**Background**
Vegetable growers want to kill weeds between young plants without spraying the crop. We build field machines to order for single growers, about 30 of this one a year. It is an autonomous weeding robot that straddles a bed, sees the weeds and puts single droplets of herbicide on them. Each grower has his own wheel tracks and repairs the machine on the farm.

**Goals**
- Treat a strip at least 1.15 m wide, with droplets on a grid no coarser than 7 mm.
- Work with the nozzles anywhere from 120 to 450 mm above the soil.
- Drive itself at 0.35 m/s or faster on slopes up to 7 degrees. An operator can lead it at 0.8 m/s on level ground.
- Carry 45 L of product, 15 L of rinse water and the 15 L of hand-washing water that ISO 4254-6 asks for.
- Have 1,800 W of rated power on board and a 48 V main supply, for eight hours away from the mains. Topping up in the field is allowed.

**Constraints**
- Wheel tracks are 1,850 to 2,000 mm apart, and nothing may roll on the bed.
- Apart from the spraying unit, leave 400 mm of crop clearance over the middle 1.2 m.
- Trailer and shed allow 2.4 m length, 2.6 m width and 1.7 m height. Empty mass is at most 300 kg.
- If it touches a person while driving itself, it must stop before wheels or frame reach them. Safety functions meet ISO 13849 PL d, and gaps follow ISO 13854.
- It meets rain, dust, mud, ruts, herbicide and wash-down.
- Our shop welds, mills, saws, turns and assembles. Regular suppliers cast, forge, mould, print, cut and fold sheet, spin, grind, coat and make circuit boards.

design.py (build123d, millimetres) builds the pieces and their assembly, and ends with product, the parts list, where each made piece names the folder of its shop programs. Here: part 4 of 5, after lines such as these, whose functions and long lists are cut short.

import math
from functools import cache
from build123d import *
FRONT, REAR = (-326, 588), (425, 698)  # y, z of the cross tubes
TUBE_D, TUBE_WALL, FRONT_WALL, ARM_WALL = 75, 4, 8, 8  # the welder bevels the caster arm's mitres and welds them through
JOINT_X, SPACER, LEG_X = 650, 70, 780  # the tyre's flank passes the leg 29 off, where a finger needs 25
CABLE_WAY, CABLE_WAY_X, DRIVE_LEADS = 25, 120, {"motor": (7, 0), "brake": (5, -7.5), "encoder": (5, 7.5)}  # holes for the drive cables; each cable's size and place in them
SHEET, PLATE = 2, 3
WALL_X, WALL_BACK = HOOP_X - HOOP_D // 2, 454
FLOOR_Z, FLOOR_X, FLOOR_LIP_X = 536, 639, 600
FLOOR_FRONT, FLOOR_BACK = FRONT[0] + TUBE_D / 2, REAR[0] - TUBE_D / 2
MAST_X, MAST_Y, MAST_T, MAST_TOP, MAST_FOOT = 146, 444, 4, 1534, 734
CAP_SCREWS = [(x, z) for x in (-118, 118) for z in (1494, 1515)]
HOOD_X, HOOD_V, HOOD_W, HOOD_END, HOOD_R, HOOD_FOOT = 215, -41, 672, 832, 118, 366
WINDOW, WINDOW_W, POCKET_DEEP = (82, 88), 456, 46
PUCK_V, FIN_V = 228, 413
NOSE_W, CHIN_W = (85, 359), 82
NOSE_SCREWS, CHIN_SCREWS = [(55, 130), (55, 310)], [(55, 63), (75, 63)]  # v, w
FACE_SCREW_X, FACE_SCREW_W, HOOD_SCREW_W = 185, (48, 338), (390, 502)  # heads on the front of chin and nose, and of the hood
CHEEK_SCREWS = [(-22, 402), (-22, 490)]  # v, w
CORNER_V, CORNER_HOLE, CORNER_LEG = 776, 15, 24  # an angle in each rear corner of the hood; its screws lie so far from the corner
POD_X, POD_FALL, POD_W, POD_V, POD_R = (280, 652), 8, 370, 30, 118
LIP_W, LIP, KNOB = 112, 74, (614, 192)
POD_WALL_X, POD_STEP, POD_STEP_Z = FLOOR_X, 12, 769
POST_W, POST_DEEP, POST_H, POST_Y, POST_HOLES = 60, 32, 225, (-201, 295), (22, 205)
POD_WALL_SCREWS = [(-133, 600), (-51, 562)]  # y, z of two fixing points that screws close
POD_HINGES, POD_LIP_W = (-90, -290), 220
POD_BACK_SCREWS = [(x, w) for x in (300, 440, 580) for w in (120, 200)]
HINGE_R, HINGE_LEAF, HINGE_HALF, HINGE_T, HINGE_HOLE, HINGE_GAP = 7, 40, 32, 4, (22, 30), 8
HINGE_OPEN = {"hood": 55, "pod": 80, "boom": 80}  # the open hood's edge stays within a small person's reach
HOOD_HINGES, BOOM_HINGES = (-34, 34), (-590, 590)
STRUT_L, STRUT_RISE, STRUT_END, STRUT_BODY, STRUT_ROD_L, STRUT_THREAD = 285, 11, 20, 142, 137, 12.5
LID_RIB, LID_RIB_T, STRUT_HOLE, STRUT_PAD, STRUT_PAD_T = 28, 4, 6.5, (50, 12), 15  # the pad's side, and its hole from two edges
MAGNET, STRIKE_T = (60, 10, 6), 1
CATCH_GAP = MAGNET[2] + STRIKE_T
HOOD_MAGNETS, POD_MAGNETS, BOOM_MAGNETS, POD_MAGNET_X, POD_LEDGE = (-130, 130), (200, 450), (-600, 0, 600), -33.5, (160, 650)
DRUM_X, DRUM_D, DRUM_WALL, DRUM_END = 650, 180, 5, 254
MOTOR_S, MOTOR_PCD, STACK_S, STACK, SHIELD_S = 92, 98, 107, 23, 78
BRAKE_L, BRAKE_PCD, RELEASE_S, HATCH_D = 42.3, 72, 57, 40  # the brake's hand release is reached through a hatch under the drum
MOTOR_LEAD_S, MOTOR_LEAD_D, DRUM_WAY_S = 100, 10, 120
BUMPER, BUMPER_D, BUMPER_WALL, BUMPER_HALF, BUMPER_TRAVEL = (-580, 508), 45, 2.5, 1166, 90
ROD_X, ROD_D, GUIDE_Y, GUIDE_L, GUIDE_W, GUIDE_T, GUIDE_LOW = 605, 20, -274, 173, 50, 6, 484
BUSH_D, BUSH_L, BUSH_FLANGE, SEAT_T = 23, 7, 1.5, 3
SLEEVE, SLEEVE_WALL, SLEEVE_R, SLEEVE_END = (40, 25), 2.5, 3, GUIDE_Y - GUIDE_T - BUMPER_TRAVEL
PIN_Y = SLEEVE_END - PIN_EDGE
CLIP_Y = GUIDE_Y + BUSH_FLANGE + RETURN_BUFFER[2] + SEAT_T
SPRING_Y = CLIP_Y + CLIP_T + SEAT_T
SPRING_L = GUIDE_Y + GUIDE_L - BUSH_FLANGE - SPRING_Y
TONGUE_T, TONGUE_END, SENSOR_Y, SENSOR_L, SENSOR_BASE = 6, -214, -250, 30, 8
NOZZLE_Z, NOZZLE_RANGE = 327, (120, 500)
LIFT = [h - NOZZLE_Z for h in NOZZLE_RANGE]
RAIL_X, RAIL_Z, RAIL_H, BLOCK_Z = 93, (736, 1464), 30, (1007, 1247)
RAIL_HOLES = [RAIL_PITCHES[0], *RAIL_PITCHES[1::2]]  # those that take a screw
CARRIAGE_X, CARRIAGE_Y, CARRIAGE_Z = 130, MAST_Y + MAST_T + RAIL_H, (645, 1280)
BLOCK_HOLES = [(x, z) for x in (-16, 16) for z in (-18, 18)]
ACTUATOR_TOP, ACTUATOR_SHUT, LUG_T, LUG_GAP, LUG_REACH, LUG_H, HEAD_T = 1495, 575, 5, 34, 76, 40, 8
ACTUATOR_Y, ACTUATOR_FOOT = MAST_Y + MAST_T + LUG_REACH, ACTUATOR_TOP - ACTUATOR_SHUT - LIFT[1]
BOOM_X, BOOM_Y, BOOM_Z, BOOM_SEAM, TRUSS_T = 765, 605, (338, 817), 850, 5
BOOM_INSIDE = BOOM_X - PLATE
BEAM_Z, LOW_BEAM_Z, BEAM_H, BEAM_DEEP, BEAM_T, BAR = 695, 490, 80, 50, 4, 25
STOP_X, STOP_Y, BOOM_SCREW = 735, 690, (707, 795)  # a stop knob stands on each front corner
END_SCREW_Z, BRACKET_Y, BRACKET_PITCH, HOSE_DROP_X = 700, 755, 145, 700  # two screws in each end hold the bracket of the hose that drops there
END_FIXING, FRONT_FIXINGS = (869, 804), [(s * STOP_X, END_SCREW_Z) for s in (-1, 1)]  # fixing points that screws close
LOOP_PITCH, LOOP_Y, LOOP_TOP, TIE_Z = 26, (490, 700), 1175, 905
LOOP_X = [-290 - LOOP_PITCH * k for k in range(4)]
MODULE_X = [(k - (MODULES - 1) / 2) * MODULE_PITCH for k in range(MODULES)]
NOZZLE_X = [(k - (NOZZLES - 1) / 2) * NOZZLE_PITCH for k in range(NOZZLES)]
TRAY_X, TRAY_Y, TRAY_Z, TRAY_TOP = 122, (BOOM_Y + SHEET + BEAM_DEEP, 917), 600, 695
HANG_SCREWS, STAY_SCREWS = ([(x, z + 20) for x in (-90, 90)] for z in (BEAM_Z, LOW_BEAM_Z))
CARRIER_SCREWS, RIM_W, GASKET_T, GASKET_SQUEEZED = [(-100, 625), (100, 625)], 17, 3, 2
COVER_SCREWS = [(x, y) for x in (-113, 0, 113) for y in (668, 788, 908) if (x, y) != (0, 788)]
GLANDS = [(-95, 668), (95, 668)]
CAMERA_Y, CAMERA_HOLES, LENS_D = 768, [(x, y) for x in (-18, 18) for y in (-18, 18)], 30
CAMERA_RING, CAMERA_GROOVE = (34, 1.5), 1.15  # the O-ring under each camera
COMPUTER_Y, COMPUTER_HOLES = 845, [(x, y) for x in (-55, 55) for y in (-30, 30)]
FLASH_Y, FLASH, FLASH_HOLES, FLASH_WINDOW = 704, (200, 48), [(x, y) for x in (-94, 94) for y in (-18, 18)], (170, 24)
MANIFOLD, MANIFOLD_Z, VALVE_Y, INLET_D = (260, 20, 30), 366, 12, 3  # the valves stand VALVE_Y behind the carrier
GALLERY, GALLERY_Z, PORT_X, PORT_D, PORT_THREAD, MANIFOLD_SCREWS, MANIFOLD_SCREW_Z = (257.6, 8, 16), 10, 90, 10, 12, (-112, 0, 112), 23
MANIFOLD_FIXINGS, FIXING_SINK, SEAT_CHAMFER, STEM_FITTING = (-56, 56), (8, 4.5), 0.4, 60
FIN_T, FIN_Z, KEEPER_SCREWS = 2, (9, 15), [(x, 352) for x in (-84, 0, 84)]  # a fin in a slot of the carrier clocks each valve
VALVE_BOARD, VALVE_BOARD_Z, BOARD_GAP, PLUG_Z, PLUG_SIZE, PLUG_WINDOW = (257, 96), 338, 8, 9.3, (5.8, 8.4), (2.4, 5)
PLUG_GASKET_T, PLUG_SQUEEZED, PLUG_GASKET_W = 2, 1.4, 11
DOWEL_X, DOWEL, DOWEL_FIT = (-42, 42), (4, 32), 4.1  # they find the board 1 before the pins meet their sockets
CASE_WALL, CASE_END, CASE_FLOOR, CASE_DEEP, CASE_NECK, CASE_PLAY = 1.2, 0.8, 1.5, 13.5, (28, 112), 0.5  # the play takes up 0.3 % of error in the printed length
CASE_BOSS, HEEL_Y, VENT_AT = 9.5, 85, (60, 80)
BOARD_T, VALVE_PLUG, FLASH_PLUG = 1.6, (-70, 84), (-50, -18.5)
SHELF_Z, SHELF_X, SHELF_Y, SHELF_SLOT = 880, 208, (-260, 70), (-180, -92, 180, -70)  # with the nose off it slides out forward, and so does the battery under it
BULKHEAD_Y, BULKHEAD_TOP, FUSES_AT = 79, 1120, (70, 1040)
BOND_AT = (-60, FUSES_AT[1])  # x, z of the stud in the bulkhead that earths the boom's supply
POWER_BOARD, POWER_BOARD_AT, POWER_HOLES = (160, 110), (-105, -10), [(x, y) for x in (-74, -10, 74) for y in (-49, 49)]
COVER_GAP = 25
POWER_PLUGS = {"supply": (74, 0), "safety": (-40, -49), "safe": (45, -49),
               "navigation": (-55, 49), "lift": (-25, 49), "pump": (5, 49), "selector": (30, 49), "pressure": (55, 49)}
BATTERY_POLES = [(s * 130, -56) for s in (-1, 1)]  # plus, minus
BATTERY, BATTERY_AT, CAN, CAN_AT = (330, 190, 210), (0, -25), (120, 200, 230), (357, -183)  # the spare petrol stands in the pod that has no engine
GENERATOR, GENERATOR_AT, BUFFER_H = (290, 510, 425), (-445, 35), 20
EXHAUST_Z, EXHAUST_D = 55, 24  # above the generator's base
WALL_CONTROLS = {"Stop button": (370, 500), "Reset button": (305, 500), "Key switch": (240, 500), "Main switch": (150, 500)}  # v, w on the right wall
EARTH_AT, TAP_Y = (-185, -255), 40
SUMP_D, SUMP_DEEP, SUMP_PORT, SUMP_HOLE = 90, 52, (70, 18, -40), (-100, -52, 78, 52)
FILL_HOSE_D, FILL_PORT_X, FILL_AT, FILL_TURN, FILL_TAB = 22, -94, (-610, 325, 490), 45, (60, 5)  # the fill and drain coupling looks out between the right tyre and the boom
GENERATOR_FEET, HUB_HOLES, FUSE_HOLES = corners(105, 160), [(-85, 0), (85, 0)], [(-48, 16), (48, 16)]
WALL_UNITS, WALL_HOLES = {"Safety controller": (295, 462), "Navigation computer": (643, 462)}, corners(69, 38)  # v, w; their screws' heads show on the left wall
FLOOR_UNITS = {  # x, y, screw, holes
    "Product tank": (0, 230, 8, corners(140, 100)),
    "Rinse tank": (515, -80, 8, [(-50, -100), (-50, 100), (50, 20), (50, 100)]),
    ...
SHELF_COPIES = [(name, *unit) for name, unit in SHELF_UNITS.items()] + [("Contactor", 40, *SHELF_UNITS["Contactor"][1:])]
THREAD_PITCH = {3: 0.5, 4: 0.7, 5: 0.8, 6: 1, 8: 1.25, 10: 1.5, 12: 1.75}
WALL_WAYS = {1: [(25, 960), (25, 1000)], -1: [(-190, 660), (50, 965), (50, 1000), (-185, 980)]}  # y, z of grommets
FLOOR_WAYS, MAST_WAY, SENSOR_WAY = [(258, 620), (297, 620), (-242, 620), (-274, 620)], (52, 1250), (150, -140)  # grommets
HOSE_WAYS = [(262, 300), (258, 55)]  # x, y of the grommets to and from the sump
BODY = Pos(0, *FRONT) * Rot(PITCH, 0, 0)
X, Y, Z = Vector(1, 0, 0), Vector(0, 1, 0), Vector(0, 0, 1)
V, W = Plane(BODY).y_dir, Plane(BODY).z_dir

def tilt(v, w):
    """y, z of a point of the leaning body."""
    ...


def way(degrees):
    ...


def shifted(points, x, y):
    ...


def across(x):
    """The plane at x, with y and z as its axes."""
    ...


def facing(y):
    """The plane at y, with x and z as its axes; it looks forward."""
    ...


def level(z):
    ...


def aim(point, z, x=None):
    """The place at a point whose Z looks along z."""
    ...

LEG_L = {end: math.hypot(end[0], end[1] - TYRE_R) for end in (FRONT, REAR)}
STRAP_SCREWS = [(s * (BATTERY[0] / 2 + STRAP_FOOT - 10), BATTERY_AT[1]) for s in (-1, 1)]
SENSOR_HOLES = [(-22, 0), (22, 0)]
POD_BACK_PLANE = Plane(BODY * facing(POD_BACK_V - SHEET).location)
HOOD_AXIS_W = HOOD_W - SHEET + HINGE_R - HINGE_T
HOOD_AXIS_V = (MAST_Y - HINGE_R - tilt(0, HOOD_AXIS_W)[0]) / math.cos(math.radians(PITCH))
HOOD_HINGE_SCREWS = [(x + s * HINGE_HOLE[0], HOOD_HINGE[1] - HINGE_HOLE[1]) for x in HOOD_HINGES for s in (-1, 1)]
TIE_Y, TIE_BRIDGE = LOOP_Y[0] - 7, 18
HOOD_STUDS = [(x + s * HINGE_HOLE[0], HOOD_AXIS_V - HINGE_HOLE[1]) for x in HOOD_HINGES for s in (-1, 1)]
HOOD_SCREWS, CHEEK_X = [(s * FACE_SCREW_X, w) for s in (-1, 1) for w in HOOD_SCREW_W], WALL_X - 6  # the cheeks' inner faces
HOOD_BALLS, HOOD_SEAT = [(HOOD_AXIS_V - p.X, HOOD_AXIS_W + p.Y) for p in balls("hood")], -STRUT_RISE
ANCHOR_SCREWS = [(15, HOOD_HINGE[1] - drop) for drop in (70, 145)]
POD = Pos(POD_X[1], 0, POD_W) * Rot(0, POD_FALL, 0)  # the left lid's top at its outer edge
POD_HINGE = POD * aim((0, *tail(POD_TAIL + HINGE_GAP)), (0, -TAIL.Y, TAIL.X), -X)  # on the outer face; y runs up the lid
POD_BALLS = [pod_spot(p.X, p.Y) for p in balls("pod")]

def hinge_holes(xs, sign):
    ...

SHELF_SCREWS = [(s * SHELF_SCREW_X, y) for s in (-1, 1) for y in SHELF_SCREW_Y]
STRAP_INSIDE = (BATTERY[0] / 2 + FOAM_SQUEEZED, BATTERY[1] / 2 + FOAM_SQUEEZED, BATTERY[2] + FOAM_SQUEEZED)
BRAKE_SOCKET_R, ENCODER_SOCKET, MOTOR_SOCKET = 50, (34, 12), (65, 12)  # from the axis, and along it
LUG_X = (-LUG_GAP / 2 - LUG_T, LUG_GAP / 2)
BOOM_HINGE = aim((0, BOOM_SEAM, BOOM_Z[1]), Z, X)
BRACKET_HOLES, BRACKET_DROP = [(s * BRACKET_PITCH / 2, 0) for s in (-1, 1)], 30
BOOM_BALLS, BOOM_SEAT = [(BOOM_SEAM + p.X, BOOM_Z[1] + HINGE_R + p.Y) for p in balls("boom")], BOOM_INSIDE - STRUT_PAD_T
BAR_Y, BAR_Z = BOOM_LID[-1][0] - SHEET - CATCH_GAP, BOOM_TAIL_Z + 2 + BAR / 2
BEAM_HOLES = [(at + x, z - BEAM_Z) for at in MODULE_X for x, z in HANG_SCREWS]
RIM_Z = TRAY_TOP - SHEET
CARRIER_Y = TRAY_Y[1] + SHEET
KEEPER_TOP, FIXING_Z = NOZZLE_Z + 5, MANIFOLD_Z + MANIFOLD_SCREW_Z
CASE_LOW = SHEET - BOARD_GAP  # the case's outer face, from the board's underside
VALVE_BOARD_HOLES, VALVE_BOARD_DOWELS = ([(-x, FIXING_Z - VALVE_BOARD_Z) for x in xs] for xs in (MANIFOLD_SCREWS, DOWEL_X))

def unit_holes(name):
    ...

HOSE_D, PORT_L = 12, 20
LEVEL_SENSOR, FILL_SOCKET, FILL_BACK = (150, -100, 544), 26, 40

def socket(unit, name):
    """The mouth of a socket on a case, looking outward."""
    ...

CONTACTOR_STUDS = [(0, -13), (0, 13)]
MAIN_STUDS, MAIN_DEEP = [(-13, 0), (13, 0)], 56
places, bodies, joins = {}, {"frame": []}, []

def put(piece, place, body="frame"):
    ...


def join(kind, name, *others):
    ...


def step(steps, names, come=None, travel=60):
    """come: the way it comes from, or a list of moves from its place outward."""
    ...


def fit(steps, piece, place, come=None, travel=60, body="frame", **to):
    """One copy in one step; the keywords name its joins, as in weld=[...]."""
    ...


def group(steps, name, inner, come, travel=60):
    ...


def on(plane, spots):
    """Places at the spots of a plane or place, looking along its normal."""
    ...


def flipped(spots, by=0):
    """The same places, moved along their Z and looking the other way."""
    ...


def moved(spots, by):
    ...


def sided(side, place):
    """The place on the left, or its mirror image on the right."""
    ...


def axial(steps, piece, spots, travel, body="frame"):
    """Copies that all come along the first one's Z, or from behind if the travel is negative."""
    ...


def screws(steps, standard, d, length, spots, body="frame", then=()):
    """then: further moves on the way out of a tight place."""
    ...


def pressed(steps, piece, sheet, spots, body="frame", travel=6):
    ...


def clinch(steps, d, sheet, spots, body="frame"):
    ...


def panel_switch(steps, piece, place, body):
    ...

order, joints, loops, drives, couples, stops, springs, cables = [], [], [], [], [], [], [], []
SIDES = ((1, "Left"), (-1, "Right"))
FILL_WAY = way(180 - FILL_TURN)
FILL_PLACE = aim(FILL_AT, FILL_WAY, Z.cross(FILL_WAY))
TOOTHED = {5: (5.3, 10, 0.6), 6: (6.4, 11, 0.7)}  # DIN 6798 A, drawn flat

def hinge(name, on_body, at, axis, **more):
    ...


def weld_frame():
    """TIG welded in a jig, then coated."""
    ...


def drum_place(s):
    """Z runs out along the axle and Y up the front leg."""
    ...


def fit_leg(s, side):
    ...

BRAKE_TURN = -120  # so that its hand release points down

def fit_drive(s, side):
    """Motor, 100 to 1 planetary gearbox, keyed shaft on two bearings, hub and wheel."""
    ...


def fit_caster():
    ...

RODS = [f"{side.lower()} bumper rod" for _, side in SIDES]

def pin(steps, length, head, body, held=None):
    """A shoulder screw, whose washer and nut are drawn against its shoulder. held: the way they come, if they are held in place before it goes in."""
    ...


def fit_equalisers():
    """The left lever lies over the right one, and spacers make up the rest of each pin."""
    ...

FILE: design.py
def fit_bumper():
    """Each rod goes in on its own, while its circlip is held open with bent pliers from below; then the bar is pinned on."""
    bar_set = []
    bar = fit(bar_set, "Bumper bar", aim((0, *BUMPER), X, -Z), body="bumper")
    fit(bar_set, "Tongue", Pos(), Y, 30, "bumper", weld=[bar])
    sleeves = [fit(bar_set, "Bumper sleeve", aim((s * ROD_X, *BUMPER), Y, X), Y, 30, "bumper", weld=[bar]) for s, _ in SIDES]
    for k, ((s, _), body) in enumerate(zip(SIDES, RODS)):
        def at(y, look=Y):
            return aim((s * ROD_X, y, BUMPER[1]), look, X)

        fit(bar_set, "Bumper plug", aim((s * BUMPER_HALF, *BUMPER), X * s, Y), X * s, 25, "bumper", press=[bar])
        fit(order, "Guide bush", at(GUIDE_Y), [Y * 10, Z * -50], press=[f"Guide plate-{2 * k + 1}"])
        fit(order, "Guide bush", at(GUIDE_Y + GUIDE_L, -Y), [Y * -10, Z * -50], press=[f"Guide plate-{2 * k + 2}"])
        spring = fit(order, "Bumper spring", at(SPRING_Y), -Z, 50)
        fit(order, "Washer M20", at(SPRING_Y - SEAT_T), -Z, 50, body)
        clip = fit(order, "Circlip 20", at(CLIP_Y) * Rot(0, 0, 180), -Z, 50, body)
        fit(order, "Washer M20", at(CLIP_Y - SEAT_T), -Z, 50, body)
        buffer = fit(order, "Return buffer", at(GUIDE_Y + BUSH_FLANGE), -Z, 50, body)
        join("snap", clip, fit(order, "Bumper rod", at(PIN_Y), -Y, 340, body))
        springs.append({"copy": spring, "from": [body, [s * ROD_X, SPRING_Y, BUMPER[1]]], "to": ["frame", [s * ROD_X, SPRING_Y + SPRING_L, BUMPER[1]]]})
        joints.append({"name": body, "type": "slide", "on": "frame", "moves": body, "at": [s * ROD_X, GUIDE_Y, BUMPER[1]], "axis": list(Y), "range": [0, BUMPER_TRAVEL]})
        stops.append({"joint": body, "at": 0, "between": [buffer, f"Guide bush-{2 * k + 1}"]})
        stops.append({"joint": body, "at": BUMPER_TRAVEL, "between": [sleeves[k], f"Guide plate-{2 * k + 1}"]})
    group(order, "bumper", bar_set, -Y, 340)
    for s, _ in SIDES:
        pin(order, SLEEVE[1], Pos(s * ROD_X, PIN_Y, BUMPER[1] + SLEEVE[1] / 2), "bumper")
    fit(order, "Bumper sensor", Pos(0, SENSOR_Y, FLOOR_Z - PLATE) * Rot(180, 0, 0), -Z, 50)
    seats = flipped(on(level(FLOOR_Z - PLATE - SENSOR_BASE), shifted(SENSOR_HOLES, 0, SENSOR_Y)))
    axial(order, "Washer M4", seats, 30)
    axial(order, "Lock nut M4", moved(seats, 0.8), 30)
    hinge("bumper", RODS[0], (ROD_X, PIN_Y, BUMPER[1]), Z)
    loops.append({"between": ["bumper", RODS[1]], "at": [-ROD_X, PIN_Y, BUMPER[1]], "axis": list(Z)})


def floor_unit(name, come=Z, travel=600):
    x, y, d, spots = FLOOR_UNITS[name]
    fit(order, name, Pos(x, y, FLOOR_Z), come, travel)
    screws(order, "ISO7380", d, {5: 12, 8: 20}[d], flipped(on(level(FLOOR_Z - PLATE), shifted(spots, x, y))))


def on_wall(side, v, w):
    """A place on a side wall's outer face, looking outward; its y points up the wall."""
    return BODY * aim((side * WALL_X, v, w), X * side, Y * side)

def fit_centre_bay():
    pressed(order, "Cable seal", "Front tube-1", on(BODY * Pos(0, 0, TUBE_D / 2), [(s * CABLE_WAY_X, 0) for s, _ in SIDES]), travel=12)
    for s, _ in SIDES:
        axial(order, "Grommet 2", [aim((s * (WALL_X - SHEET), y, z), X * s) for y, z in WALL_WAYS[s]], 12)
    axial(order, "Grommet 3", on(facing(FLOOR_BACK), FLOOR_WAYS), 12)
    axial(order, "Grommet 3", on(level(FLOOR_Z - PLATE), [SENSOR_WAY, *HOSE_WAYS]), 12)
    axial(order, "Grommet 4", on(facing(MAST_Y + MAST_T), [MAST_WAY]), 12)
    fit(order, "Fuse block", aim((FUSES_AT[0], BULKHEAD_Y, FUSES_AT[1]), -Y, X), -Y, 40)
    screws(order, "ISO7380", 4, 10, flipped(on(facing(BULKHEAD_Y + SHEET), shifted(FUSE_HOLES, *FUSES_AT))))
    floor_unit("Product tank", travel=880)
    floor_unit("Charger", travel=750)
    for piece, z in (("Toothed washer M5", 0), ("Ring terminal M5", TOOTHED[5][2]), ("Lock nut M5", TOOTHED[5][2] + 1)):  # each on a spot of d20 that is masked from the coat, and greased afterwards
        fit(order, piece, Pos(*EARTH_AT, FLOOR_Z + z), [Z * 20, X * 30, Z * 730])
        axial(order, piece, moved(on(facing(BULKHEAD_Y), [BOND_AT]), z), 20)
    axial(order, "Fill coupling", [FILL_PLACE], -45)
    axial(order, "Panel nut M22", moved([FILL_PLACE], FILL_TAB[1]), 40)
    for name, (v, w) in WALL_UNITS.items():
        face = on_wall(1, v, w)
        fit(order, name, face * Pos(0, 0, -SHEET) * Rot(0, 180, 0), [X * -20, Z * 300])
        screws(order, "ISO7380", 4, 10, on(face, WALL_HOLES))
    *buttons, (main, at) = WALL_CONTROLS.items()
    for name, spot in buttons:
        panel_switch(order, name, on_wall(-1, *spot), "frame")
    axial(order, main, moved([on_wall(-1, *at)], -SHEET), -45)
    axial(order, "Panel nut M22", [on_wall(-1, *at)], 42)
    at, hold, through_nose = Pos(*BATTERY_AT, FLOOR_Z), [], [Z * 98, Y * -520]
    strap = fit(hold, "Battery strap", at)
    x, y, high = STRAP_INSIDE
    for s, _ in SIDES:
        for spot in (aim((s * 120, 0, high), -Z, Y), aim((s * x, 0, high - 20), X * -s, Y), aim((0, s * y, high - 20), Y * -s, X)):
            fit(hold, "Foam pad", at * spot, [Plane(spot).z_dir * 10, Z * -230], glue=[strap])
    fit(hold, "Battery", at, -Z, 230)
    group(order, "battery", hold, through_nose)
    screws(order, "ISO4762", 6, 12, on(level(FLOOR_Z + PLATE), STRAP_SCREWS), then=through_nose)
    deck = []
    shelf = fit(deck, "Shelf", Pos())
    deck.append({"put": [put("Edge trim", Pos())], "in_place": "opened"})
    posts = on(level(SHELF_Z - SHEET), shifted(POWER_HOLES, *POWER_BOARD_AT))
    pressed(deck, "Standoff M3x12", shelf, posts, travel=-14)
    fit(deck, "Power board", Pos(*POWER_BOARD_AT, SHELF_Z - SHEET + 12), Z, 20)
    axial(deck, "Hex spacer", moved(posts, 12 + BOARD_T), 10)
    fit(deck, "Board cover", Pos(*POWER_BOARD_AT, SHELF_Z - SHEET + 12 + BOARD_T + COVER_GAP), Z, 20)
    screws(deck, "ISO7380", 3, 6, moved(posts, 12 + BOARD_T + COVER_GAP + SHEET))
    for name, x, y, d, spots in SHELF_COPIES:
        fit(deck, name, Pos(x, y, SHELF_Z), Z, 20)
        screws(deck, "ISO7380", d, 10, flipped(on(level(SHELF_Z - SHEET), shifted(spots, x, y))))
    group(order, "shelf", deck, [Z * 4, Y * -520])
    screws(order, "ISO7380", 5, 10, on(level(SHELF_Z), SHELF_SCREWS), then=[Z * 50, Y * -520])
    cover, front = [], BODY * facing(HOOD_V).location
    for piece, spots, come in (("Nose", NOSE_SCREWS, None), ("Chin", CHIN_SCREWS, -V)):
        sheet = fit(cover, piece, BODY, come, 150)
        for s, _ in SIDES:
            clinch(cover, 5, sheet, [BODY * aim((s * (WALL_X - 2 * SHEET), *spot), X * -s) for spot in spots])
    for s, side in SIDES:
        strap, heads = [], on(front, [(s * FACE_SCREW_X, w) for w in FACE_SCREW_W])
        clinch(strap, 4, fit(strap, "Nose strap", front * Pos(s * FACE_SCREW_X, 0, -SHEET - PLATE)), flipped(heads, -SHEET - PLATE))
        group(cover, f"{side.lower()} nose strap", strap, V, 150)
        screws(cover, "ISO7380", 4, 8, heads)
    group(order, "nose", cover, [V * -130, Z * 800])
    for spots, aside in ((CHIN_SCREWS, W * 70), (NOSE_SCREWS, V * 30)):
        for s, _ in SIDES:
            screws(order, "ISO7380", 5, 10, [on_wall(s, *spot) for spot in spots], then=[aside, X * (100 * s), Z * 700])


def lid_joint(name, kind, holder, place, pair, catch, strut):
    """Shut, the lid lies on its magnets; the gas spring holds it open, and is fully out as the hinges' dogs meet."""
    hinge(name, holder, place.position, Plane(place).x_dir, range=[0, HINGE_OPEN[kind]], holds_by=strut)
    stops.extend([{"joint": name, "at": 0, "between": catch}, {"joint": name, "at": HINGE_OPEN[kind], "between": pair}])


LID_STRUT, HOOD_STRUT = ("Strut tube", "Strut rod", "Ball stud"), ("Hood strut tube", "Hood strut rod", "Hood ball stud")


def gas_spring(steps, name, lid, holder, seats, out, come, pieces=LID_STRUT):
    """seats: where its studs sit on the holder and on the lid. Gives the studs' places, and its tube and rod."""
    fixed, moving = seats
    shut = (fixed - moving).length
    studs, tube, rod = [aim(fixed, out, moving - fixed), aim(moving, out, fixed - moving)], f"{name} tube", f"{name} rod"
    unit = step(steps, [put(pieces[0], studs[1], tube), put(pieces[1], studs[1] * Pos(shut - STRUT_L, 0, 0), rod), put(pieces[2], studs[0], holder), put(pieces[2], studs[1], lid)], come, 20)
    hinge(tube, lid, moving + out * STRUT_RISE, out)
    joints.append({"name": rod, "type": "slide", "on": tube, "moves": rod, "at": list(fixed + out * STRUT_RISE), "axis": list((fixed - moving).normalized()), "range": [0, STRUT_L - shut]})
    loops.append({"between": [rod, holder], "at": list(fixed + out * STRUT_RISE), "axis": list(out)})
    return studs, unit[:2]


def magnets(steps, spots, holder, body):
    """spots: on the holder, looking at the lid."""
    names = axial(steps, "Magnet", spots, 10, body)
    join("glue", holder, *names)
    return names[0]


def strikes(steps, spots, lid, body):
    names = axial(steps, "Strike", moved(spots, MAGNET[2]), -30, body)
    join("glue", lid, *names)
    return names[0]


def camera(steps, place, body):
    axial(steps, "Camera O-ring", moved([place], CAMERA_GROOVE / 2), 40, body)
    axial(steps, "Camera", [place], 40, body)
    screws(steps, "ISO7380", 3, 8, flipped(on(place, CAMERA_HOLES), -SHEET), body)


POCKET = BODY * aim((0, HOOD_V + SHEET + POCKET_DEEP, WINDOW_W), -Y, X)


def fit_hood():
    lid, anchor, eye, under = [], [], [], BODY * Pos(0, 0, HOOD_W - SHEET)
    catches = on(BODY, [(x, HOOD_V + 10, NOSE_W[1]) for x in HOOD_MAGNETS])
    hood = fit(lid, "Hood", BODY, body="hood")  # coated after welding in two passes, the cheeks masked for the yellow
    fit(lid, "Hood rib", BODY, -W, 120, "hood", weld=[hood])
    for x in (CHEEK_X, -CHEEK_X - SHEET):
        fit(lid, "Hood cheek", BODY * Pos(x, 0, 0), X * math.copysign(1, x), 20, "hood", weld=[hood])
    pressed(lid, "Stud M5x15", hood, flipped(on(under, HOOD_STUDS), SHEET), "hood", -20)
    heads = [on(BODY * facing(HOOD_V).location, HOOD_SCREWS), *[[BODY * aim((s * (CHEEK_X + SHEET), v, w), X * s) for v, w in CHEEK_SCREWS] for s, _ in SIDES]]
    plate = fit(eye, "Camera plate", BODY, body="hood")
    fit(eye, "Camera pocket", POCKET, V, 30, "hood", weld=[plate])
    for row in heads:
        clinch(eye, 4, plate, flipped(row, -2 * SHEET), "hood")
    camera(eye, POCKET * Rot(180, 0, 0), "hood")
    group(lid, "nose camera", eye, [V * 80, W * -200])
    for row in heads:
        screws(lid, "ISO7380", 4, 8, row, "hood")
    for s, side in SIDES:
        corner, at = [], BODY * aim((s * CHEEK_X, CORNER_V, HOOD_W - SHEET), Z, X * s)
        angle = fit(corner, "Hood corner", at, body="hood")
        heads = [at * Pos(-CORNER_HOLE, 0, SHEET), at * aim((SHEET, 0, -CORNER_HOLE), X)]
        for head in heads:
            clinch(corner, 4, angle, flipped([head], -2 * SHEET), "hood")
        group(lid, f"{side.lower()} hood corner", corner, -W, 120)
        for head in heads:
            screws(lid, "ISO7380", 4, 8, [head], "hood")
    for piece, v in (("RTK antenna", PUCK_V), ("Fin antenna", FIN_V)):
        axial(lid, piece, [BODY * Pos(0, v, HOOD_W)], 20, "hood")
        axial(lid, "Thin nut M12", flipped(on(under, [(0, v)])), 16, "hood")
    for x in HOOD_HINGES:
        at = BODY * aim((x, HOOD_AXIS_V, HOOD_AXIS_W), Z, -X)
        pair = step(lid, [put("Hood hinge leaf", at, "hood"), put("Hood hinge base", at)], -W, 30)
    axial(lid, "Lock nut M5", flipped(on(under, HOOD_STUDS), -HINGE_T), 12, "hood")
    catch = [strikes(lid, catches, hood, "hood"), magnets(order, catches, "Nose-1", "frame")]
    studs, strut = gas_spring(lid, "hood strut", "hood", "frame", [Vector(HOOD_SEAT, *tilt(*p)) for p in HOOD_BALLS], X, [X * 15, W * -120], HOOD_STRUT)
    clinch(anchor, 6, fit(anchor, "Hood anchor", Pos()), on(facing(MAST_Y - LID_RIB_T), ANCHOR_SCREWS))
    group(lid, "hood anchor", anchor, [X * -14, W * -120])
    step(lid, [put("Lock nut M6", p, body) for p, body in zip(flipped(studs, -LID_RIB_T), ("frame", "hood"))], [X * -10, W * -120])
    group(order, "hood", lid, W, 340)
    screws(order, "ISO7380", 5, 12, flipped(on(facing(MAST_Y + MAST_T), HOOD_HINGE_SCREWS)))
    screws(order, "ISO7380", 6, 12, flipped(on(facing(MAST_Y + MAST_T), ANCHOR_SCREWS)))
    lid_joint("hood", "hood", "frame", at, pair, catch, strut)


def hang_lid(steps, name, base, xs, holder):
    """Two hinges, screwed from outside to the lid and to what carries it. Gives the last one's place and its two halves."""
    for x in xs:
        at = base * Pos(x, 0, HINGE_R)
        pair = step(steps, [put("Hinge leaf", at, name), put("Hinge base", at, holder)], Plane(at).z_dir, 20)
    for sign, body in ((1, name), (-1, holder)):
        screws(steps, "ISO7380", 5, 10, on(base * Pos(0, 0, HINGE_T), hinge_holes(xs, sign)), body)
    return at, pair


def fit_pods():
    floor_unit("Pressure valve", [X * 100, Z * 550])
    for name in ("Pump", "Selector valve", "Filter", "Rinse tank", "Water tank"):
        floor_unit(name)
    feet = on(level(FLOOR_Z), shifted(GENERATOR_FEET, *GENERATOR_AT))
    power = []
    fit(order, "Duct seal", Pos(GENERATOR_AT[0], 0, 0), -Y, 30, glue=["Duct-1"])
    fit(power, "Generator", Pos(*GENERATOR_AT, FLOOR_Z + BUFFER_H))
    step(power, [put("Rubber buffer", p) for p in feet], -Z, 20)
    group(order, "generator", power, [Y * -22, Z * 550])
    screws(order, "ISO7380", 8, 12, flipped(feet, -PLATE))
    fit(order, "Exhaust elbow", aim((GENERATOR_AT[0], GENERATOR_AT[1] + GENERATOR[1] / 2 + 2, FLOOR_Z + BUFFER_H + EXHAUST_Z), Y, -X), [Y * 14, Z * -120])
    fit(order, "Fuel can", Pos(*CAN_AT, FLOOR_Z), Z, 600, rests=["Floor-1"])
    for s, side in SIDES:
        name, base, xs = f"{side.lower()} lid", sided(s, BODY * POD_HINGE), [-s * x for x in POD_HINGES]
        wall, heads = [], [aim((s * (POD_WALL_X + SHEET), *spot), X * s) for spot in POD_WALL_SCREWS]
        clinch(wall, 4, fit(wall, f"{side} pod wall", Pos()), flipped(heads, -SHEET))
        screws(wall, "ISO7380", 4, 8, heads)
        group(order, f"{side.lower()} pod wall", wall, Z, 600)
        screws(order, "ISO7380", 5, 10, [aim((s * (POD_WALL_X + SHEET), y, FLOOR_Z + z), X * s) for y in POST_Y for z in POST_HOLES])
        back, lid, ribs = [], [], [sided(s, BODY * POD * Pos(x, 0, 0)) for x in POD_HINGES]
        up, out = Plane(ribs[0]).z_dir, Plane(ribs[0]).x_dir * s
        catches = [sided(s, BODY * POD * Pos(POD_MAGNET_X, v, -SHEET - CATCH_GAP) * Rot(0, 0, 90)) for v in POD_MAGNETS]
        sheets = fit(back, f"{side} pod back", BODY), fit(lid, f"{side} pod lid", BODY, body=name)
        for at in ribs:
            fit(back, "Pod anchor", at, -V, 60, weld=[sheets[0]])
            fit(lid, "Pod rib", at, [V * 5 - up * 30, -up * 300], body=name, weld=[sheets[1]])
        clinch(back, 5, sheets[0], flipped(on(base, hinge_holes(xs, -1)), -SHEET))
        clinch(lid, 5, sheets[1], flipped(on(base, hinge_holes(xs, 1)), -SHEET), name)
        catch = [strikes(lid, catches, sheets[1], name), magnets(order, catches, f"{side} pod wall-1", "frame")]
        knob = BODY * aim((s * KNOB[0], POD_V, KNOB[1]), -Y, X)
        axial(lid, "Knob", [knob], 20, name)
        screws(lid, "ISO7380", 6, 12, flipped([knob], -SHEET), name)
        group(back, name, lid, up, 400)
        at, pair = hang_lid(back, name, base, xs, "frame")
        studs, strut = gas_spring(back, f"{name} strut", name, "frame", [(ribs[1] * Pos(s * LID_RIB_T / 2, *p)).position for p in POD_BALLS], out, [out * 30, -up * 320])
        step(back, [put("Lock nut M6", p, body) for p, body in zip(flipped(studs, -LID_RIB_T), ("frame", name))], [out * -20, -up * 320])
        group(order, f"{side.lower()} pod cover", back, up, 400)
        screws(order, "ISO7380", 5, 10, flipped(on(POD_BACK_PLANE, [(s * x, w) for x, w in POD_BACK_SCREWS]), -SHEET))
        lid_joint(name, "pod", "frame", at, pair, catch, strut)


def bolt_eye(steps, z, body, come):
    """A washer on each side of the eye, picked to take up what welding leaves."""
    step(steps, [put("Washer M10", aim((x, ACTUATOR_Y, z), X), body) for x in (-LUG_GAP / 2, LUG_GAP / 2 - 2)], come, 130)
    head = [aim((LUG_GAP / 2 + LUG_T, ACTUATOR_Y, z), X, Y)]
    screws(steps, "ISO4017", 10, 60, head, body)
    axial(steps, "Lock nut M10", flipped(head, -LUG_GAP - 2 * LUG_T), 30, body)


def fit_rails():
    inside = MAST_Y + MAST_T
    for s, rail, slider in ((1, "Rail", "Rail block"), (-1, "Floating rail", "Floating block")):
        step(order, [put(rail, Pos(s * RAIL_X, inside, 0)), *[put(slider, Pos(s * RAIL_X, inside, z), "boom") for z in BLOCK_Z]], Y, 150)
        heads = [aim((s * RAIL_X, inside + 9, z), Y) for z in RAIL_HOLES]
        screws(order, "ISO4762", 5, 20, heads)
        axial(order, "Lock nut M5", flipped(heads[:-1], -9 - MAST_T), 10)
        axial(order, "Large washer M5", flipped(heads[-1:], -9 - MAST_T), 10)
        axial(order, "Dome nut M5", flipped(heads[-1:], -11 - MAST_T), 10)


def fit_boom():
    boom, inside = [], MAST_Y + MAST_T

    def beam(name, y, z):
        steps, at = [], Pos(0, y, z)
        channel = fit(steps, "Beam", at, body="boom")
        clinch(steps, 6, channel, on(at * facing(-BEAM_T).location, BEAM_HOLES), "boom")
        group(boom, name, steps, Y, 320)
        return channel

    hood = fit(boom, "Boom hood", Pos(), body="boom")
    clinch(boom, 5, hood, flipped(on(BOOM_HINGE, hinge_holes(BOOM_HINGES, -1)), -SHEET), "boom")
    clinch(boom, 5, hood, flipped(on(facing(BOOM_Y), FRONT_FIXINGS), -SHEET), "boom")
    upper = beam("upper beam", TRAY_Y[0], BEAM_Z)
    ends = [fit(boom, "Boom end", Pos(x, 0, 0), X * math.copysign(1, x), 20, "boom", weld=[hood, upper]) for x in (BOOM_X - PLATE, -BOOM_X)]
    join("weld", upper, hood)
    join("weld", beam("lower beam", TRAY_Y[1], LOW_BEAM_Z), *ends)
    fit(boom, "Boom gutter", Pos(), Y, 400, "boom", weld=[hood, *ends])
    for (s, _), end in zip(SIDES, ends):
        fit(boom, "Strut pad", aim((s * BOOM_SEAT, *BOOM_BALLS[0]), X * s, Y if s > 0 else Z), X * -s, 20, "boom", weld=[end])
    bar = fit(boom, "Boom bar", aim((-BOOM_INSIDE, BAR_Y - BAR / 2, BAR_Z), X, Y), Y, 40, "boom", weld=ends)
    truss = fit(boom, "Truss", Pos(), -Y, 20, "boom", weld=[hood])
    lugs = [fit(boom, "Foot lug", aim((x, BOOM_Y - TRUSS_T, ACTUATOR_FOOT), X, -Y), -Y, 20, "boom", weld=[truss]) for x in LUG_X]
    fit(boom, "Carriage", Pos(), -Y, 130, "boom", weld=[truss, *lugs])
    top = level(BOOM_Z[1])
    axial(boom, "Grommet 2", on(top.offset(-SHEET), [(x, LOOP_Y[1]) for x in LOOP_X]), 10, "boom")
    fit(boom, "Boom hub", Pos(0, LOOP_Y[1], BOOM_Z[1] - SHEET) * Rot(0, 180, 0), -Z, 40, "boom")
    screws(boom, "ISO7380", 4, 10, on(top, shifted(HUB_HOLES, 0, LOOP_Y[1])), "boom")
    for s, _ in SIDES:
        panel_switch(boom, "Stop knob", on(top, [(s * STOP_X, STOP_Y)])[0], "boom")
    earth = on(facing(BOOM_Y), [BOOM_SCREW])  # the boom's bonding stud, on a spot of d20 that is masked from the coat, and greased afterwards
    screws(boom, "ISO7380", 6, 16, earth, "boom")
    for piece, by in (("Toothed washer M6", 0), ("Ring terminal M6", TOOTHED[6][2]), ("Lock nut M6", TOOTHED[6][2] + 1)):
        axial(boom, piece, flipped(earth, -SHEET - by), 16, "boom")
    screws(boom, "ISO7380", 5, 10, on(facing(BOOM_Y), FRONT_FIXINGS), "boom")
    for (s, side), end in zip(SIDES, ends):
        guide, at, head = [], aim((s * BOOM_INSIDE, BRACKET_Y, END_SCREW_Z), Z, X * -s), aim((s * BOOM_X, *END_FIXING), X * s)
        seats = on(at * across(SHEET).location, BRACKET_HOLES)
        clinch(guide, 5, fit(guide, "Hose bracket", at, body="boom"), seats, "boom")
        axial(guide, "Grommet 2", [at * Pos(BOOM_INSIDE - HOSE_DROP_X, 0, -BRACKET_DROP)], 10, "boom")
        group(boom, f"{side.lower()} hose bracket", guide, [X * -s, Z * -100, Y * 500])
        fit(boom, "Clinch nut M5", flipped([head], -PLATE)[0], [X * (-30 * s), Y * 100], body="boom", press=[end])
        screws(boom, "ISO7380", 5, 10, [*flipped(seats, -SHEET - PLATE), head], "boom")
    actuator = step(boom, [put("Actuator", Pos(0, ACTUATOR_Y, ACTUATOR_TOP)), put("Actuator rod", Pos(0, ACTUATOR_Y, ACTUATOR_FOOT), "boom")], Z, 560)
    bolt_eye(boom, ACTUATOR_FOOT, "boom", -Z)
    group(order, "boom", boom, Y, 200)
    screws(order, "ISO4762", 5, 10, flipped(on(facing(CARRIAGE_Y + MAST_T), [p for s in (-1, 1) for z in BLOCK_Z for p in shifted(BLOCK_HOLES, s * RAIL_X, z)])), "boom")
    bolt_eye(order, ACTUATOR_TOP, "frame", Y)
    cap = []
    clinch(cap, 4, fit(cap, "Mast cap", Pos()), flipped(on(facing(inside + SHEET), CAP_SCREWS)))
    group(order, "mast cap", cap, Z, 70)
    screws(order, "ISO7380", 4, 10, on(facing(MAST_Y), CAP_SCREWS))
    for x in LOOP_X:
        order.append({"put": [put("Cable tie", Pos(x, TIE_Y - PLATE, TIE_Z))], "in_place": "tied"})
        join("tie", order[-1]["put"][0], "Loop bracket-1")
    for k, x in enumerate(MODULE_X):
        group(order, f"module {k + 1}", module(k + 1, Pos(x, 0, 0)), [Y * 60, Z * 35, Y * 500])
        screws(order, "ISO4762", 6, 12, flipped(on(facing(TRAY_Y[0] + SHEET), shifted(HANG_SCREWS, x, 0))), "boom")
        stays = flipped(on(facing(CARRIER_Y), shifted(STAY_SCREWS, x, 0)))
        axial(order, "Washer M6", stays, 30, "boom")
        screws(order, "ISO4762", 6, 12, moved(stays, 1.6), "boom")
    fit_boom_lid(bar)
    joints.append({"name": "lift", "type": "slide", "on": "frame", "moves": "boom", "at": [0, ACTUATOR_Y, ACTUATOR_FOOT], "axis": list(Z), "range": LIFT})
    drives.append({"joint": "lift", "by": actuator, "rated": 2000, "peak": 2500, "speed": 15, "brake": True})  # no brake: its screw locks itself


def fit_boom_lid(bar):
    lid, name, catches = [], "boom lid", [aim((x, BAR_Y, BAR_Z), Y, X) for x in BOOM_MAGNETS]
    sheet = fit(lid, "Boom lid", Pos(), body=name)
    for s, _ in SIDES:
        rib = fit(lid, "Boom rib", Pos(s * (BOOM_SEAT + LID_RIB_T / 2), 0, 0), X * s, 60, name, weld=[sheet])
        clinch(lid, 6, rib, [aim((s * (BOOM_SEAT + LID_RIB_T), *BOOM_BALLS[1]), X * s)], name)
    clinch(lid, 5, sheet, flipped(on(BOOM_HINGE, hinge_holes(BOOM_HINGES, 1)), -SHEET), name)
    catch = [strikes(lid, catches, sheet, name), magnets(order, catches, bar, "boom")]
    group(order, name, lid, (Y + Z).normalized(), 100)
    at, pair = hang_lid(order, name, BOOM_HINGE, BOOM_HINGES, "boom")
    for s, side in SIDES:
        seats, come = [Vector(s * BOOM_SEAT, *p) for p in BOOM_BALLS], [X * (-20 * s), Z * -150, Y * 50, Z * -300]
        _, strut = gas_spring(order, f"{side.lower()} boom strut", name, "boom", seats, X * -s, come)
    lid_joint(name, "boom", "boom", at, pair, catch, strut)

def module(number, at):
    """A camera, flash and computer in a sealed box, and 42 valves on a carrier below it."""
    steps, bar, rail, driver, card, b = [], [], [], [], [], "boom"

    def here(plane, spots):
        return on(at * plane.location, spots)

    tray = fit(steps, "Module tray", at, body=b)
    sides = [fit(steps, "Module side", at * Pos(x, 0, 0), X * math.copysign(1, x), 10, b, weld=[tray]) for x in (-TRAY_X, TRAY_X - SHEET)]
    rim = fit(steps, "Module rim", at * Pos(0, 0, RIM_Z), Z, 60, b, weld=[tray, *sides])
    # The welded box is anodised bare; its steel nuts and standoffs are squeezed in afterwards, through the rim's opening
    for spot in here(facing(TRAY_Y[1] - SHEET), CARRIER_SCREWS):
        fit(steps, "Clinch nut M5", spot, [Y * -30, Z * 120], body=b, press=[tray])
    for (x, y), spot in zip(COVER_SCREWS, flipped(here(level(RIM_Z), COVER_SCREWS))):
        fit(steps, "Clinch nut M4", spot, [Z * -6, Vector(-x, sum(TRAY_Y) / 2 - y) / 4, Z * 60], body=b, press=[rim])
    posts = here(level(TRAY_Z), shifted(FLASH_HOLES, 0, FLASH_Y))
    pressed(steps, "Standoff M3x12", tray, posts, b, -14)
    fit(steps, "Flash window", at * Pos(0, FLASH_Y, TRAY_Z - SHEET), -Z, 10, b, glue=[tray])
    fit(steps, "Flash board", at * Pos(0, FLASH_Y, TRAY_Z + 12 + BOARD_T) * Rot(180, 0, 0), Z, 130, b)
    screws(steps, "ISO7380", 3, 6, moved(posts, 12 + BOARD_T), b)
    camera(steps, at * Pos(0, CAMERA_Y, TRAY_Z + SHEET), b)
    fit(steps, "Module computer", at * Pos(0, COMPUTER_Y, TRAY_Z + SHEET), Z, 100, b)
    screws(steps, "ISO7380", 4, 10, flipped(here(level(TRAY_Z), shifted(COMPUTER_HOLES, 0, COMPUTER_Y))), b)
    glands = flipped(here(facing(TRAY_Y[1]), GLANDS))
    axial(steps, "Gland", glands, 12, b)
    step(steps, [put("Thin nut M12", p, b) for p in flipped(glands, -SHEET)], [Y * -40, Z * 120])
    fit(steps, "Module gasket", at * Pos(0, 0, TRAY_TOP), Z, 50, b, glue=[rim])
    fit(steps, "Module cover", at * Pos(0, 0, TRAY_TOP + GASKET_SQUEEZED), Z, 50, b)
    screws(steps, "ISO7380", 4, 10, here(level(TRAY_TOP + GASKET_SQUEEZED + SHEET), COVER_SCREWS), b)

    carrier, back = fit(bar, "Valve carrier", at, body=b), CARRIER_Y + MANIFOLD[1]
    own, shared = ([(x, FIXING_Z) for x in xs] for xs in (MANIFOLD_FIXINGS, MANIFOLD_SCREWS))
    clinch(bar, 4, carrier, here(facing(TRAY_Y[1]), own + shared), b)
    clinch(bar, 4, carrier, flipped(here(facing(CARRIER_Y), KEEPER_SCREWS)), b)
    manifold = fit(rail, "Manifold", at * Pos(0, CARRIER_Y, MANIFOLD_Z), body=b)
    fit(rail, "Manifold strip", at * aim((0, back, MANIFOLD_Z + GALLERY_Z), Y, X), Y, 10, b, weld=[manifold])
    axial(rail, "Hose fitting", here(level(MANIFOLD_Z + MANIFOLD[2]), [(s * PORT_X, CARRIER_Y + MANIFOLD[1] / 2) for s in (-1, 1)]), 12, b)
    pressed(rail, "Dowel pin", manifold, flipped(here(facing(CARRIER_Y), [(x, FIXING_Z) for x in DOWEL_X])), b, 22)  # flush with its front
    group(bar, f"manifold {number}", rail, Y, 30)
    screws(bar, "ISO4762", 4, 20, flipped(here(facing(back - FIXING_SINK[1]), own)), b)
    seats = here(level(NOZZLE_Z), [(x, CARRIER_Y + VALVE_Y) for x in NOZZLE_X])
    for row in (seats[::2], seats[1::2]):
        axial(bar, "Valve", row, -40, b)
    fit(bar, "Valve keeper", at, -Z, 40, b)
    screws(bar, "ISO7380", 4, 8, here(facing(TRAY_Y[1] - SHEET), KEEPER_SCREWS), b)
    face = at * aim((0, back + BOARD_GAP, VALVE_BOARD_Z), Y, -X)
    case = fit(driver, "Valve case", face, body=b)
    board = fit(card, "Valve board", face, body=b)
    join("solder", board, *axial(card, "Valve socket", flipped(on(face, [(x, PLUG_Z) for x in NOZZLE_X])), 5, b))  # held on a comb of pins while they are soldered
    group(driver, f"valve board {number}", card, Y, 25)
    join("glue", board, case)
    lid = fit(driver, "Valve case lid", face, Y, 25, b, glue=[case, board])
    fit(driver, "Vent patch", face * Pos(*VENT_AT, CASE_DEEP + CASE_FLOOR), Y, 10, b, glue=[lid])
    fit(driver, "Plug gasket", face * Pos(0, 0, CASE_LOW - PLUG_GASKET_T), -Y, 30, b, glue=[case])
    group(bar, f"valve driver {number}", driver, Y, 30)
    screws(bar, "ISO4762", 4, 50, on(face * Pos(0, 0, CASE_DEEP + CASE_FLOOR), VALVE_BOARD_HOLES), b)
    group(steps, f"valve bar {number}", bar, Y, 20)
    screws(steps, "ISO7380", 5, 10, flipped(here(facing(CARRIER_Y), CARRIER_SCREWS)), b)
    return steps


# ======== Cables and hoses; only the loop to the boom shows
# Their plugs, the ties in the bays and the in-line plugs at the legs' flanges are left undrawn

RED, BLACK, GREY, EARTH, HOSE = "red plastic", "black rubber", "grey plastic", "green plastic", "#202226 plastic"


def cable(d, points, body="frame", finish=BLACK, then=None):
    """A run through corners, each rounded to 3.3 diameters. then: the body and the corners that it goes on to, past a joint."""
    through = []
    for owner, spots in ((body, points), *[then] * bool(then)):
        spots = [Vector(p) for p in spots]
        ways = [(b - a).normalized() for a, b in zip(spots, spots[1:])]
        marks = [(spots[0], ways[0])]
        for corner, a, b in zip(spots[1:], ways, ways[1:]):
            reach = 3.3 * d * math.tan(math.radians(a.get_angle(b)) / 2)
            marks += [(corner - a * reach, a), (corner + b * reach, b)]
        marks.append((spots[-1], ways[-1]))
        through += [[owner, [round(c, 2) for c in p], [round(c, 3) for c in u]] for k, (p, u) in enumerate(marks) if k == 0 or (p - marks[k - 1][0]).length > 1.5]
    cables.append({"d": d, "finish": finish, "through": through})


def plug(unit, name, lead=0, copy=0):
    """From a socket's mouth straight out."""
    mouth = places[unit][copy] * socket(unit, name)
    return [mouth.position] + [(mouth * Pos(0, 0, lead)).position] * bool(lead)


def terminal(name, lead):
    """From a terminal of the power board straight out."""
    x, y = POWER_PLUGS[name]
    out = X if name == "supply" else Y * math.copysign(1, y)
    mouth = Vector(POWER_BOARD_AT[0] + x, POWER_BOARD_AT[1] + y, SHELF_Z + 16) + out * 6
    return [mouth, mouth + out * lead]


def to(points, *moves):
    """Goes on from the last point; each move gives the coordinates that change, as in {"z": 900}."""
    points = [Vector(p) for p in points]
    for move in moves:
        points.append(Vector(*[move.get(k, c) for k, c in zip("xyz", points[-1])]))
    return points


def over(start, end, z):
    """Up from one lead, across at the height z, and down to the other."""
    return to(start, {"z": z}) + to(end, {"z": z})[::-1]


def wire_drives():
    """Each lead has a loop in the drum, so that it is plugged on before the cartridge slides in."""
    for s, side in SIDES:
        at, up = drum_place(s), 270 - s * BRAKE_TURN

        def spot(angle, r, z):
            return (at * Pos(way(angle) * r + Z * z)).position

        tail = SHIELD_S - BRAKE_L
        loops_in_drum = {
            "motor": [spot(0, MOTOR_SOCKET[0], MOTOR_LEAD_S - MOTOR_SOCKET[1]), spot(0, MOTOR_SOCKET[0], 38), *[spot(a, 74, 38) for a in range(-50, -231, -45)]],
            "brake": [spot(up, BRAKE_SOCKET_R, tail + 2), spot(up, BRAKE_SOCKET_R, 14), *[spot(up - s * a, 58, 14) for a in range(45, 271, 45)]],
            "encoder": [spot(270, ENCODER_SOCKET[0], tail - ENCODER_SOCKET[1]), *[spot(270 + s * a, 66, tail - ENCODER_SOCKET[1]) for a in range(0, 136, 45)]],
        }
        for lead, (d, off) in DRIVE_LEADS.items():
            inside, x = loops_in_drum[lead], s * off
            low = (at.inverse() * Pos(inside[-1])).position.Z
            leg = [(at * Pos(x, y, z)).position for y, z in ((63, low), (63, DRUM_WAY_S), (130, DRUM_WAY_S), (LEG_L[FRONT], LEG_X - DRUM_X))]
            foot = (BODY * Pos(s * CABLE_WAY_X, off, 0)).position
            if lead == "brake":  # its coil and its release's switch
                end = to(plug("Safety controller", f"{side.lower()} brake", 55 - 20 * s), {"y": -240}, {"x": s * 100, "y": -295, "z": 1000})
            else:
                end = plug("Motor controller", f"{side.lower()} {lead}", 50 + 10 * s + off)
            cable(d, [*inside, *leg, foot, foot + W * 90, *to(end, {"z": 800})[::-1]], finish="orange plastic" if lead == "motor" else GREY)


def contactor_stud(copy, k, aside=0):
    x, y = CONTACTOR_STUDS[k]
    return [(places["Contactor"][copy] * Pos(x + aside, y, 70)).position]


def wire_supply():
    (plus, y), (minus, _) = shifted(BATTERY_POLES, *BATTERY_AT)
    pole, panel_y = FLOOR_Z + BATTERY[2] + 12, GENERATOR_AT[1] - GENERATOR[1] / 2 + 6
    switch = [(places["Main switch"][0] * Pos(*p, -MAIN_DEEP)).position for p in MAIN_STUDS]
    mains, (way_y, way_z) = plug("Charger", "mains", 38), WALL_WAYS[-1][0]
    cable(8, to([(-400, panel_y, 815)], {"y": -255}, {"x": -258}, {"y": way_y, "z": way_z}, {"x": mains[1].X}) + mains[::-1])
    cable(4, to(plug("Charger", "earth", 30), {"x": EARTH_AT[0] + 22, "y": EARTH_AT[1], "z": FLOOR_Z + 4}, {"x": EARTH_AT[0] + 5}), finish=EARTH)
    cable(7, to([(plus, y, pole)], {"z": 1040}, {"x": -120, "y": switch[0].Y, "z": switch[0].Z}, {"x": switch[0].X}), finish=RED)
    cable(7, to([switch[1]], {"x": -60}) + plug("Fuse block", "in", 40)[::-1], finish=RED)
    cable(7, plug("Fuse block", "drive", 60) + to(contactor_stud(0, 1), {"z": 990})[::-1], finish=RED)
    cable(7, over(contactor_stud(0, 0), contactor_stud(1, 0), 980), finish=RED)
    cable(7, over(contactor_stud(1, 1), plug("Motor controller", "plus"), 980), finish=RED)
    cable(7, over([(minus, y, pole)], plug("Motor controller", "minus"), 965))
    for k, lead in enumerate("ab"):  # it bridges the second contactor, which closes a second after the first
        cable(3, over(plug("Precharge resistor", lead), contactor_stud(1, k, 8 * k - 4), 962 + 30 * k), finish=RED)
    cable(7, to(plug("Charger", "plus", 30), {"z": 700}, {"x": plus}, {"y": -150, "z": pole - 4}, {"y": y - 9}), finish=RED)  # on the battery's side of the main switch
    cable(7, to(plug("Charger", "minus", 37), {"z": pole - 4}, {"x": minus, "y": -140}, {"y": y - 9}))
    tap = plug("Converter", "plus", 18)
    cable(4, plug("Fuse block", "converter", 30) + to(tap, {"z": 960})[::-1], finish=RED)
    cable(4, to(plug("Converter", "minus", 18), {"z": pole - 2}, {"x": minus - 9}))
    cable(5, to(plug("Fuse block", "minus", 37), {"z": 942}, {"y": y}, {"z": pole - 2}, {"x": minus + 9}))  # the boom's return
    cable(4, to(plug("Fuse block", "earth", 20), {"x": BOND_AT[0] + 22, "y": BULKHEAD_Y - 4}, {"x": BOND_AT[0] + 5}), finish=EARTH)
    cable(7, plug("Converter", "out", 15) + terminal("supply", 15)[::-1])


def wire_safety():
    def safety(name, lead=25):
        return plug("Safety controller", name, lead)

    for name in ("Stop button", "Reset button", "Key switch"):
        back = places[name][0]
        cable(5, safety(name) + [(back * Pos(0, 0, z)).position for z in (-75, -40)], finish=GREY)
    for k, place in enumerate(places["Contactor"]):  # coil and mirror contact
        cable(4, safety(f"contactor {k + 1}", 35 + 55 * k) + [(place * Pos(18, 32, z)).position for z in (110, 12)], finish=GREY)
    cable(8, safety("drive", 110) + plug("Motor controller", "safety", 70)[::-1], finish=GREY)
    for name, d, z in (("safety", 5, 1055), ("safe", 7, 1030)):
        cable(d, safety(name) + to(terminal(name, 3.6 * d), {"z": z})[::-1])
    cable(4, to(plug("Inclinometer", "out"), {"z": 1000}, {"x": 60, "y": -200, "z": 1060}) + safety("tilt", 95)[::-1], finish=GREY)
    sensor = to([(SENSOR_L / 2, SENSOR_Y + 10, 518)], {"x": SENSOR_WAY[0]}, {"y": SENSOR_WAY[1]}, {"z": 790}, {"x": 20, "y": -81, "z": 830}, {"z": 1060})
    cable(4, sensor + safety("bumper")[::-1], finish=GREY)
    cable(5, safety("bus", 60) + to(plug("Navigation computer", "bus", 45), {"y": 40})[::-1], finish=GREY)
    (y, z), panel_y = WALL_WAYS[-1][3], GENERATOR_AT[1] - GENERATOR[1] / 2 + 6
    cable(4, to(safety("generator"), {"x": -60, "y": y, "z": 1060}, {"x": -175, "z": z}, {"x": -245}, {"y": -240, "z": 900}, {"z": 845}, {"x": -370}, {"y": panel_y}), finish=GREY)


def wire_controls():
    cable(5, to(plug("Navigation computer", "supply", 65), {"y": 65}, {"x": terminal("navigation", 0)[0].X}) + terminal("navigation", 20)[::-1])
    cable(5, over(terminal("lift", 20), plug("Lift driver", "supply"), 1002))
    cable(4, over(plug("Motor controller", "lift"), plug("Lift driver", "bus"), 1012), finish=GREY)
    gauge = Vector(*FLOOR_UNITS["Product tank"][:2], FLOOR_Z) + LEVEL_SENSOR
    cable(4, over(plug("Navigation computer", "level"), [gauge], 1195), finish=GREY)
    cable(4, to(plug("Navigation computer", "valves", 18), {"y": WALL_WAYS[1][1][0]}, {"z": WALL_WAYS[1][1][1]}, {"x": 266}, {"z": 800}, {"y": 142, "z": 740}, {"z": 686}), finish=GREY)
    for start, end in (((266, 158, 686), (400, 270, 612)), ((400, 310, 612), (365, 25, 629))):  # the bus goes on to the selector and the pump
        cable(4, over([start], [end], 725), finish=GREY)
    y, z = WALL_WAYS[1][0]
    for k, (name, turn, end) in enumerate((("pump", 300, (355, 50, 630)), ("selector", 325, (400, 290, 612)), ("pressure", 240, (258, 150, 686)))):
        off = way(120 * k) * 3.5
        cable(5, to(terminal(name, 20), {"z": z + off.Y}, {"x": 120, "y": y + off.X}, {"x": turn}, {"z": 800}, {"x": end[0], "y": end[1], "z": 740}, {"z": end[2]}))
    x, z = MAST_WAY
    cable(5, to(plug("Lift driver", "motor"), {"z": 1150}, {"x": x, "y": 330, "z": z}, {"y": 463}, {"z": ACTUATOR_TOP}, {"y": ACTUATOR_Y}, {"z": ACTUATOR_TOP - 24}))
    starts = {"camera": [(0, 53, WINDOW_W), (0, 90, WINDOW_W), (90, 130, 625)], "rtk": [(0, PUCK_V, HOOD_W - 14), (0, PUCK_V, 635)], "fin": [(0, FIN_V, HOOD_W - 14), (0, FIN_V, 635)]}
    for k, (name, start) in enumerate(starts.items()):  # these hang in a bight below the hood's hinges
        x = 130 - 12 * k
        hood = [(BODY * Pos(*p)).position for p in (*start, (x, 560, 640), (x, 700, 640))]
        cable(4, to(plug("Navigation computer", name), {"z": 1225 - 6 * k}, {"x": x, "y": 360}, {"y": 405}, {"z": 1245}), then=("hood", hood[::-1]))


def loop(k, d, frame, boom, finish=BLACK, off=0):
    """One of the runs that arch over the stays, and give the lift its slack."""
    x, (near, far) = LOOP_X[k] + off, LOOP_Y
    cable(d, to(frame, {"x": x, "y": near}, {"z": LOOP_TOP - 70}, {"y": near + 55, "z": LOOP_TOP}, {"y": (near + far) / 2}), finish=finish, then=("boom", to([(x, far, BOOM_Z[1] + 30)], {"z": 760}) + boom))


def wire_boom():
    (y, low), (_, high) = WALL_WAYS[-1][1:3]
    (_, z), _, (near, _), (far, _) = FLOOR_WAYS

    def hub(name):
        return to(plug("Boom hub", name, 30), {"x": -210, "z": 760})[::-1]

    loop(0, 9, to(plug("Fuse block", "boom", 45), {"z": low + 5}, {"x": -110}, {"x": -180, "y": y, "z": low}, {"x": near - 6}, {"z": z}, {"x": near, "y": 300}, {"y": 420}), hub("supply"))
    data = to(plug("Navigation computer", "boom", 40), {"y": 150, "z": 1170}, {"x": -175, "y": y}, {"z": high + 3}, {"x": far - 4}, {"z": z + 3}, {"x": far, "y": 300}, {"y": 420})
    loop(1, 6, data, hub("data"), off=3)
    stop, knob = to(plug("Safety controller", "boom", 25), {"x": -110, "y": 20, "z": 1090}, {"x": -185, "y": y, "z": high - 4}, {"x": far + 6}, {"z": z - 4}, {"x": far, "y": 300}, {"y": 420}), BOOM_Z[1] - 40
    loop(1, 5, stop, hub("safety"), GREY, -3)
    cable(4, to(plug("Boom hub", "knobs", 30), {"x": 200, "y": STOP_Y, "z": 750}, {"x": STOP_X + 3}, {"z": knob}), "boom", GREY)
    cable(4, to([(-STOP_X, STOP_Y, knob)], {"z": 752}, {"y": 640}, {"x": STOP_X - 3}, {"y": STOP_Y}, {"z": knob}), "boom", GREY)
    cable(4, to(plug("Boom hub", "earth", 30), {"x": 200, "y": BOOM_Y + 7, "z": BOOM_SCREW[1]}, {"x": BOOM_SCREW[0] - 6}), "boom", EARTH)
    left, gland = GLANDS[0]
    for k, x in enumerate(MODULE_X):
        feed = to(plug("Boom hub", k, 30), {"x": x + left, "y": 850, "z": 725}, {"y": 975}, {"z": gland}, {"y": COMPUTER_Y})
        cable(6, feed + plug("Module computer", "supply", 22, k)[::-1], "boom")
        cable(6, to(plug("Module computer", "valves", 22, k), {"z": gland}, {"y": 975}, {"z": 530}, {"x": x - VALVE_PLUG[0], "y": CARRIER_Y + MANIFOLD[1] + BOARD_GAP + CASE_DEEP / 2, "z": 485}, {"z": VALVE_BOARD_Z + VALVE_BOARD[1] - 3}), "boom", GREY)
        cable(4, over(plug("Module computer", "camera", 30, k), [(x, CAMERA_Y, TRAY_Z + SHEET + 46)], 675), "boom")
        cable(4, to(plug("Module computer", "flash", 25, k), {"y": 748, "z": TRAY_Z + 17}, {"y": FLASH_Y + FLASH[1] / 2}), "boom")


def lay_hoses():
    """Sump or rinse water, selector, pump, filter, the five manifolds in a row, pressure valve, sump. The tank is filled and drained through its sump."""
    (back_x, z), (feed_x, _) = FLOOR_WAYS[:2]
    (out_x, out_y), (_, in_y) = HOSE_WAYS
    x, tail, low = FLOOR_UNITS["Pump"][0], (CARRIER_Y + MANIFOLD[1] / 2, MANIFOLD_Z + MANIFOLD[2] + STEM_FITTING), FLOOR_Z + 40
    sump = [Vector(*FLOOR_UNITS["Product tank"][:2], FLOOR_Z) + (SUMP_PORT[0], s * SUMP_PORT[1], SUMP_PORT[2]) for s in (1, -1)]
    for run in (to(sump[:1], {"x": 120}, {"x": out_x, "y": out_y}, {"z": low}, {"x": x - 48}), [(x, 242, low), (x, 209, low)], to([(405, 20, 866)], {"x": x}, {"y": 290}, {"z": 620}),
                to([(x, 162, 653)], {"z": 700}, {"x": 255, "y": -26}, {"z": 566}, {"x": x - 55}), to(sump[1:], {"x": 120}, {"x": back_x, "y": in_y}, {"z": z}, {"y": 100})):
        cable(HOSE_D, run, finish=HOSE)
    port, back = Vector(sump[0].X - SUMP_PORT[0] + FILL_PORT_X, sump[0].Y - SUMP_PORT[1], sump[0].Z), Vector(FILL_AT) - FILL_WAY * FILL_BACK
    cable(FILL_HOSE_D, [port, back - FILL_WAY * ((back.Y - port.Y) / FILL_WAY.Y), back], finish=HOSE)  # it falls to the coupling
    for at, after in zip(MODULE_X, MODULE_X[1:]):
        cable(HOSE_D, over([(at + PORT_X, *tail)], [(after - PORT_X, *tail)], tail[1] + 42), "boom", HOSE)
    last = MODULE_X[-1] + PORT_X

    def drop(k, s):
        return to([(LOOP_X[k], 795, 740)], {"x": s * HOSE_DROP_X, "y": BRACKET_Y}, {"z": 590}, {"y": tail[0]}, {"z": tail[1] + 42}, {"x": s * last}, {"z": tail[1]})

    loop(2, HOSE_D, to([(x - 55, -54, 566)], {"x": 240}, {"z": 770}, {"x": feed_x, "y": 80}, {"y": 200}, {"y": 320, "z": z}, {"y": 450}, {"x": 150, "z": 590}, {"x": -220}), drop(2, 1), HOSE)
    loop(3, HOSE_D, to([(back_x, 200, z)], {"y": 428}, {"x": 150, "z": 570}, {"x": -220}), drop(3, -1), HOSE)


def build():
    weld_frame()
    for s, side in SIDES:
        fit_leg(s, side)
        fit_drive(s, side)
    fit_caster()
    fit_bumper()
    fit_rails()
    fit_centre_bay()
    fit_hood()
    fit_pods()
    fit_equalisers()
    fit_boom()
    wire_drives()
    wire_supply()
    wire_safety()
    wire_controls()
    wire_boom()
    lay_hoses()


def tapped(d, spots, z0, z1, male=False, pitch=None):
    return [{"male": male, "d": d, "pitch": pitch or THREAD_PITCH[d], "from": [x, y, z0], "to": [x, y, z1]} for x, y in spots]


def made(material, finish, *names):
    return {name: {"folder": name.lower().replace(" ", "_"), "material": material, "finish": finish} for name in names}


def bought(name, material, finish, grams, threads=None):
    return {"bought": name, "material": material, "finish": finish, "grams": grams, **({"threads": threads} if threads else {})}


def cased(piece, name, material, finish, grams):
    spots, d = unit_holes(piece)
    return {piece: bought(name, material, finish, grams, tapped(d, spots, 0, 2.5 * d))}
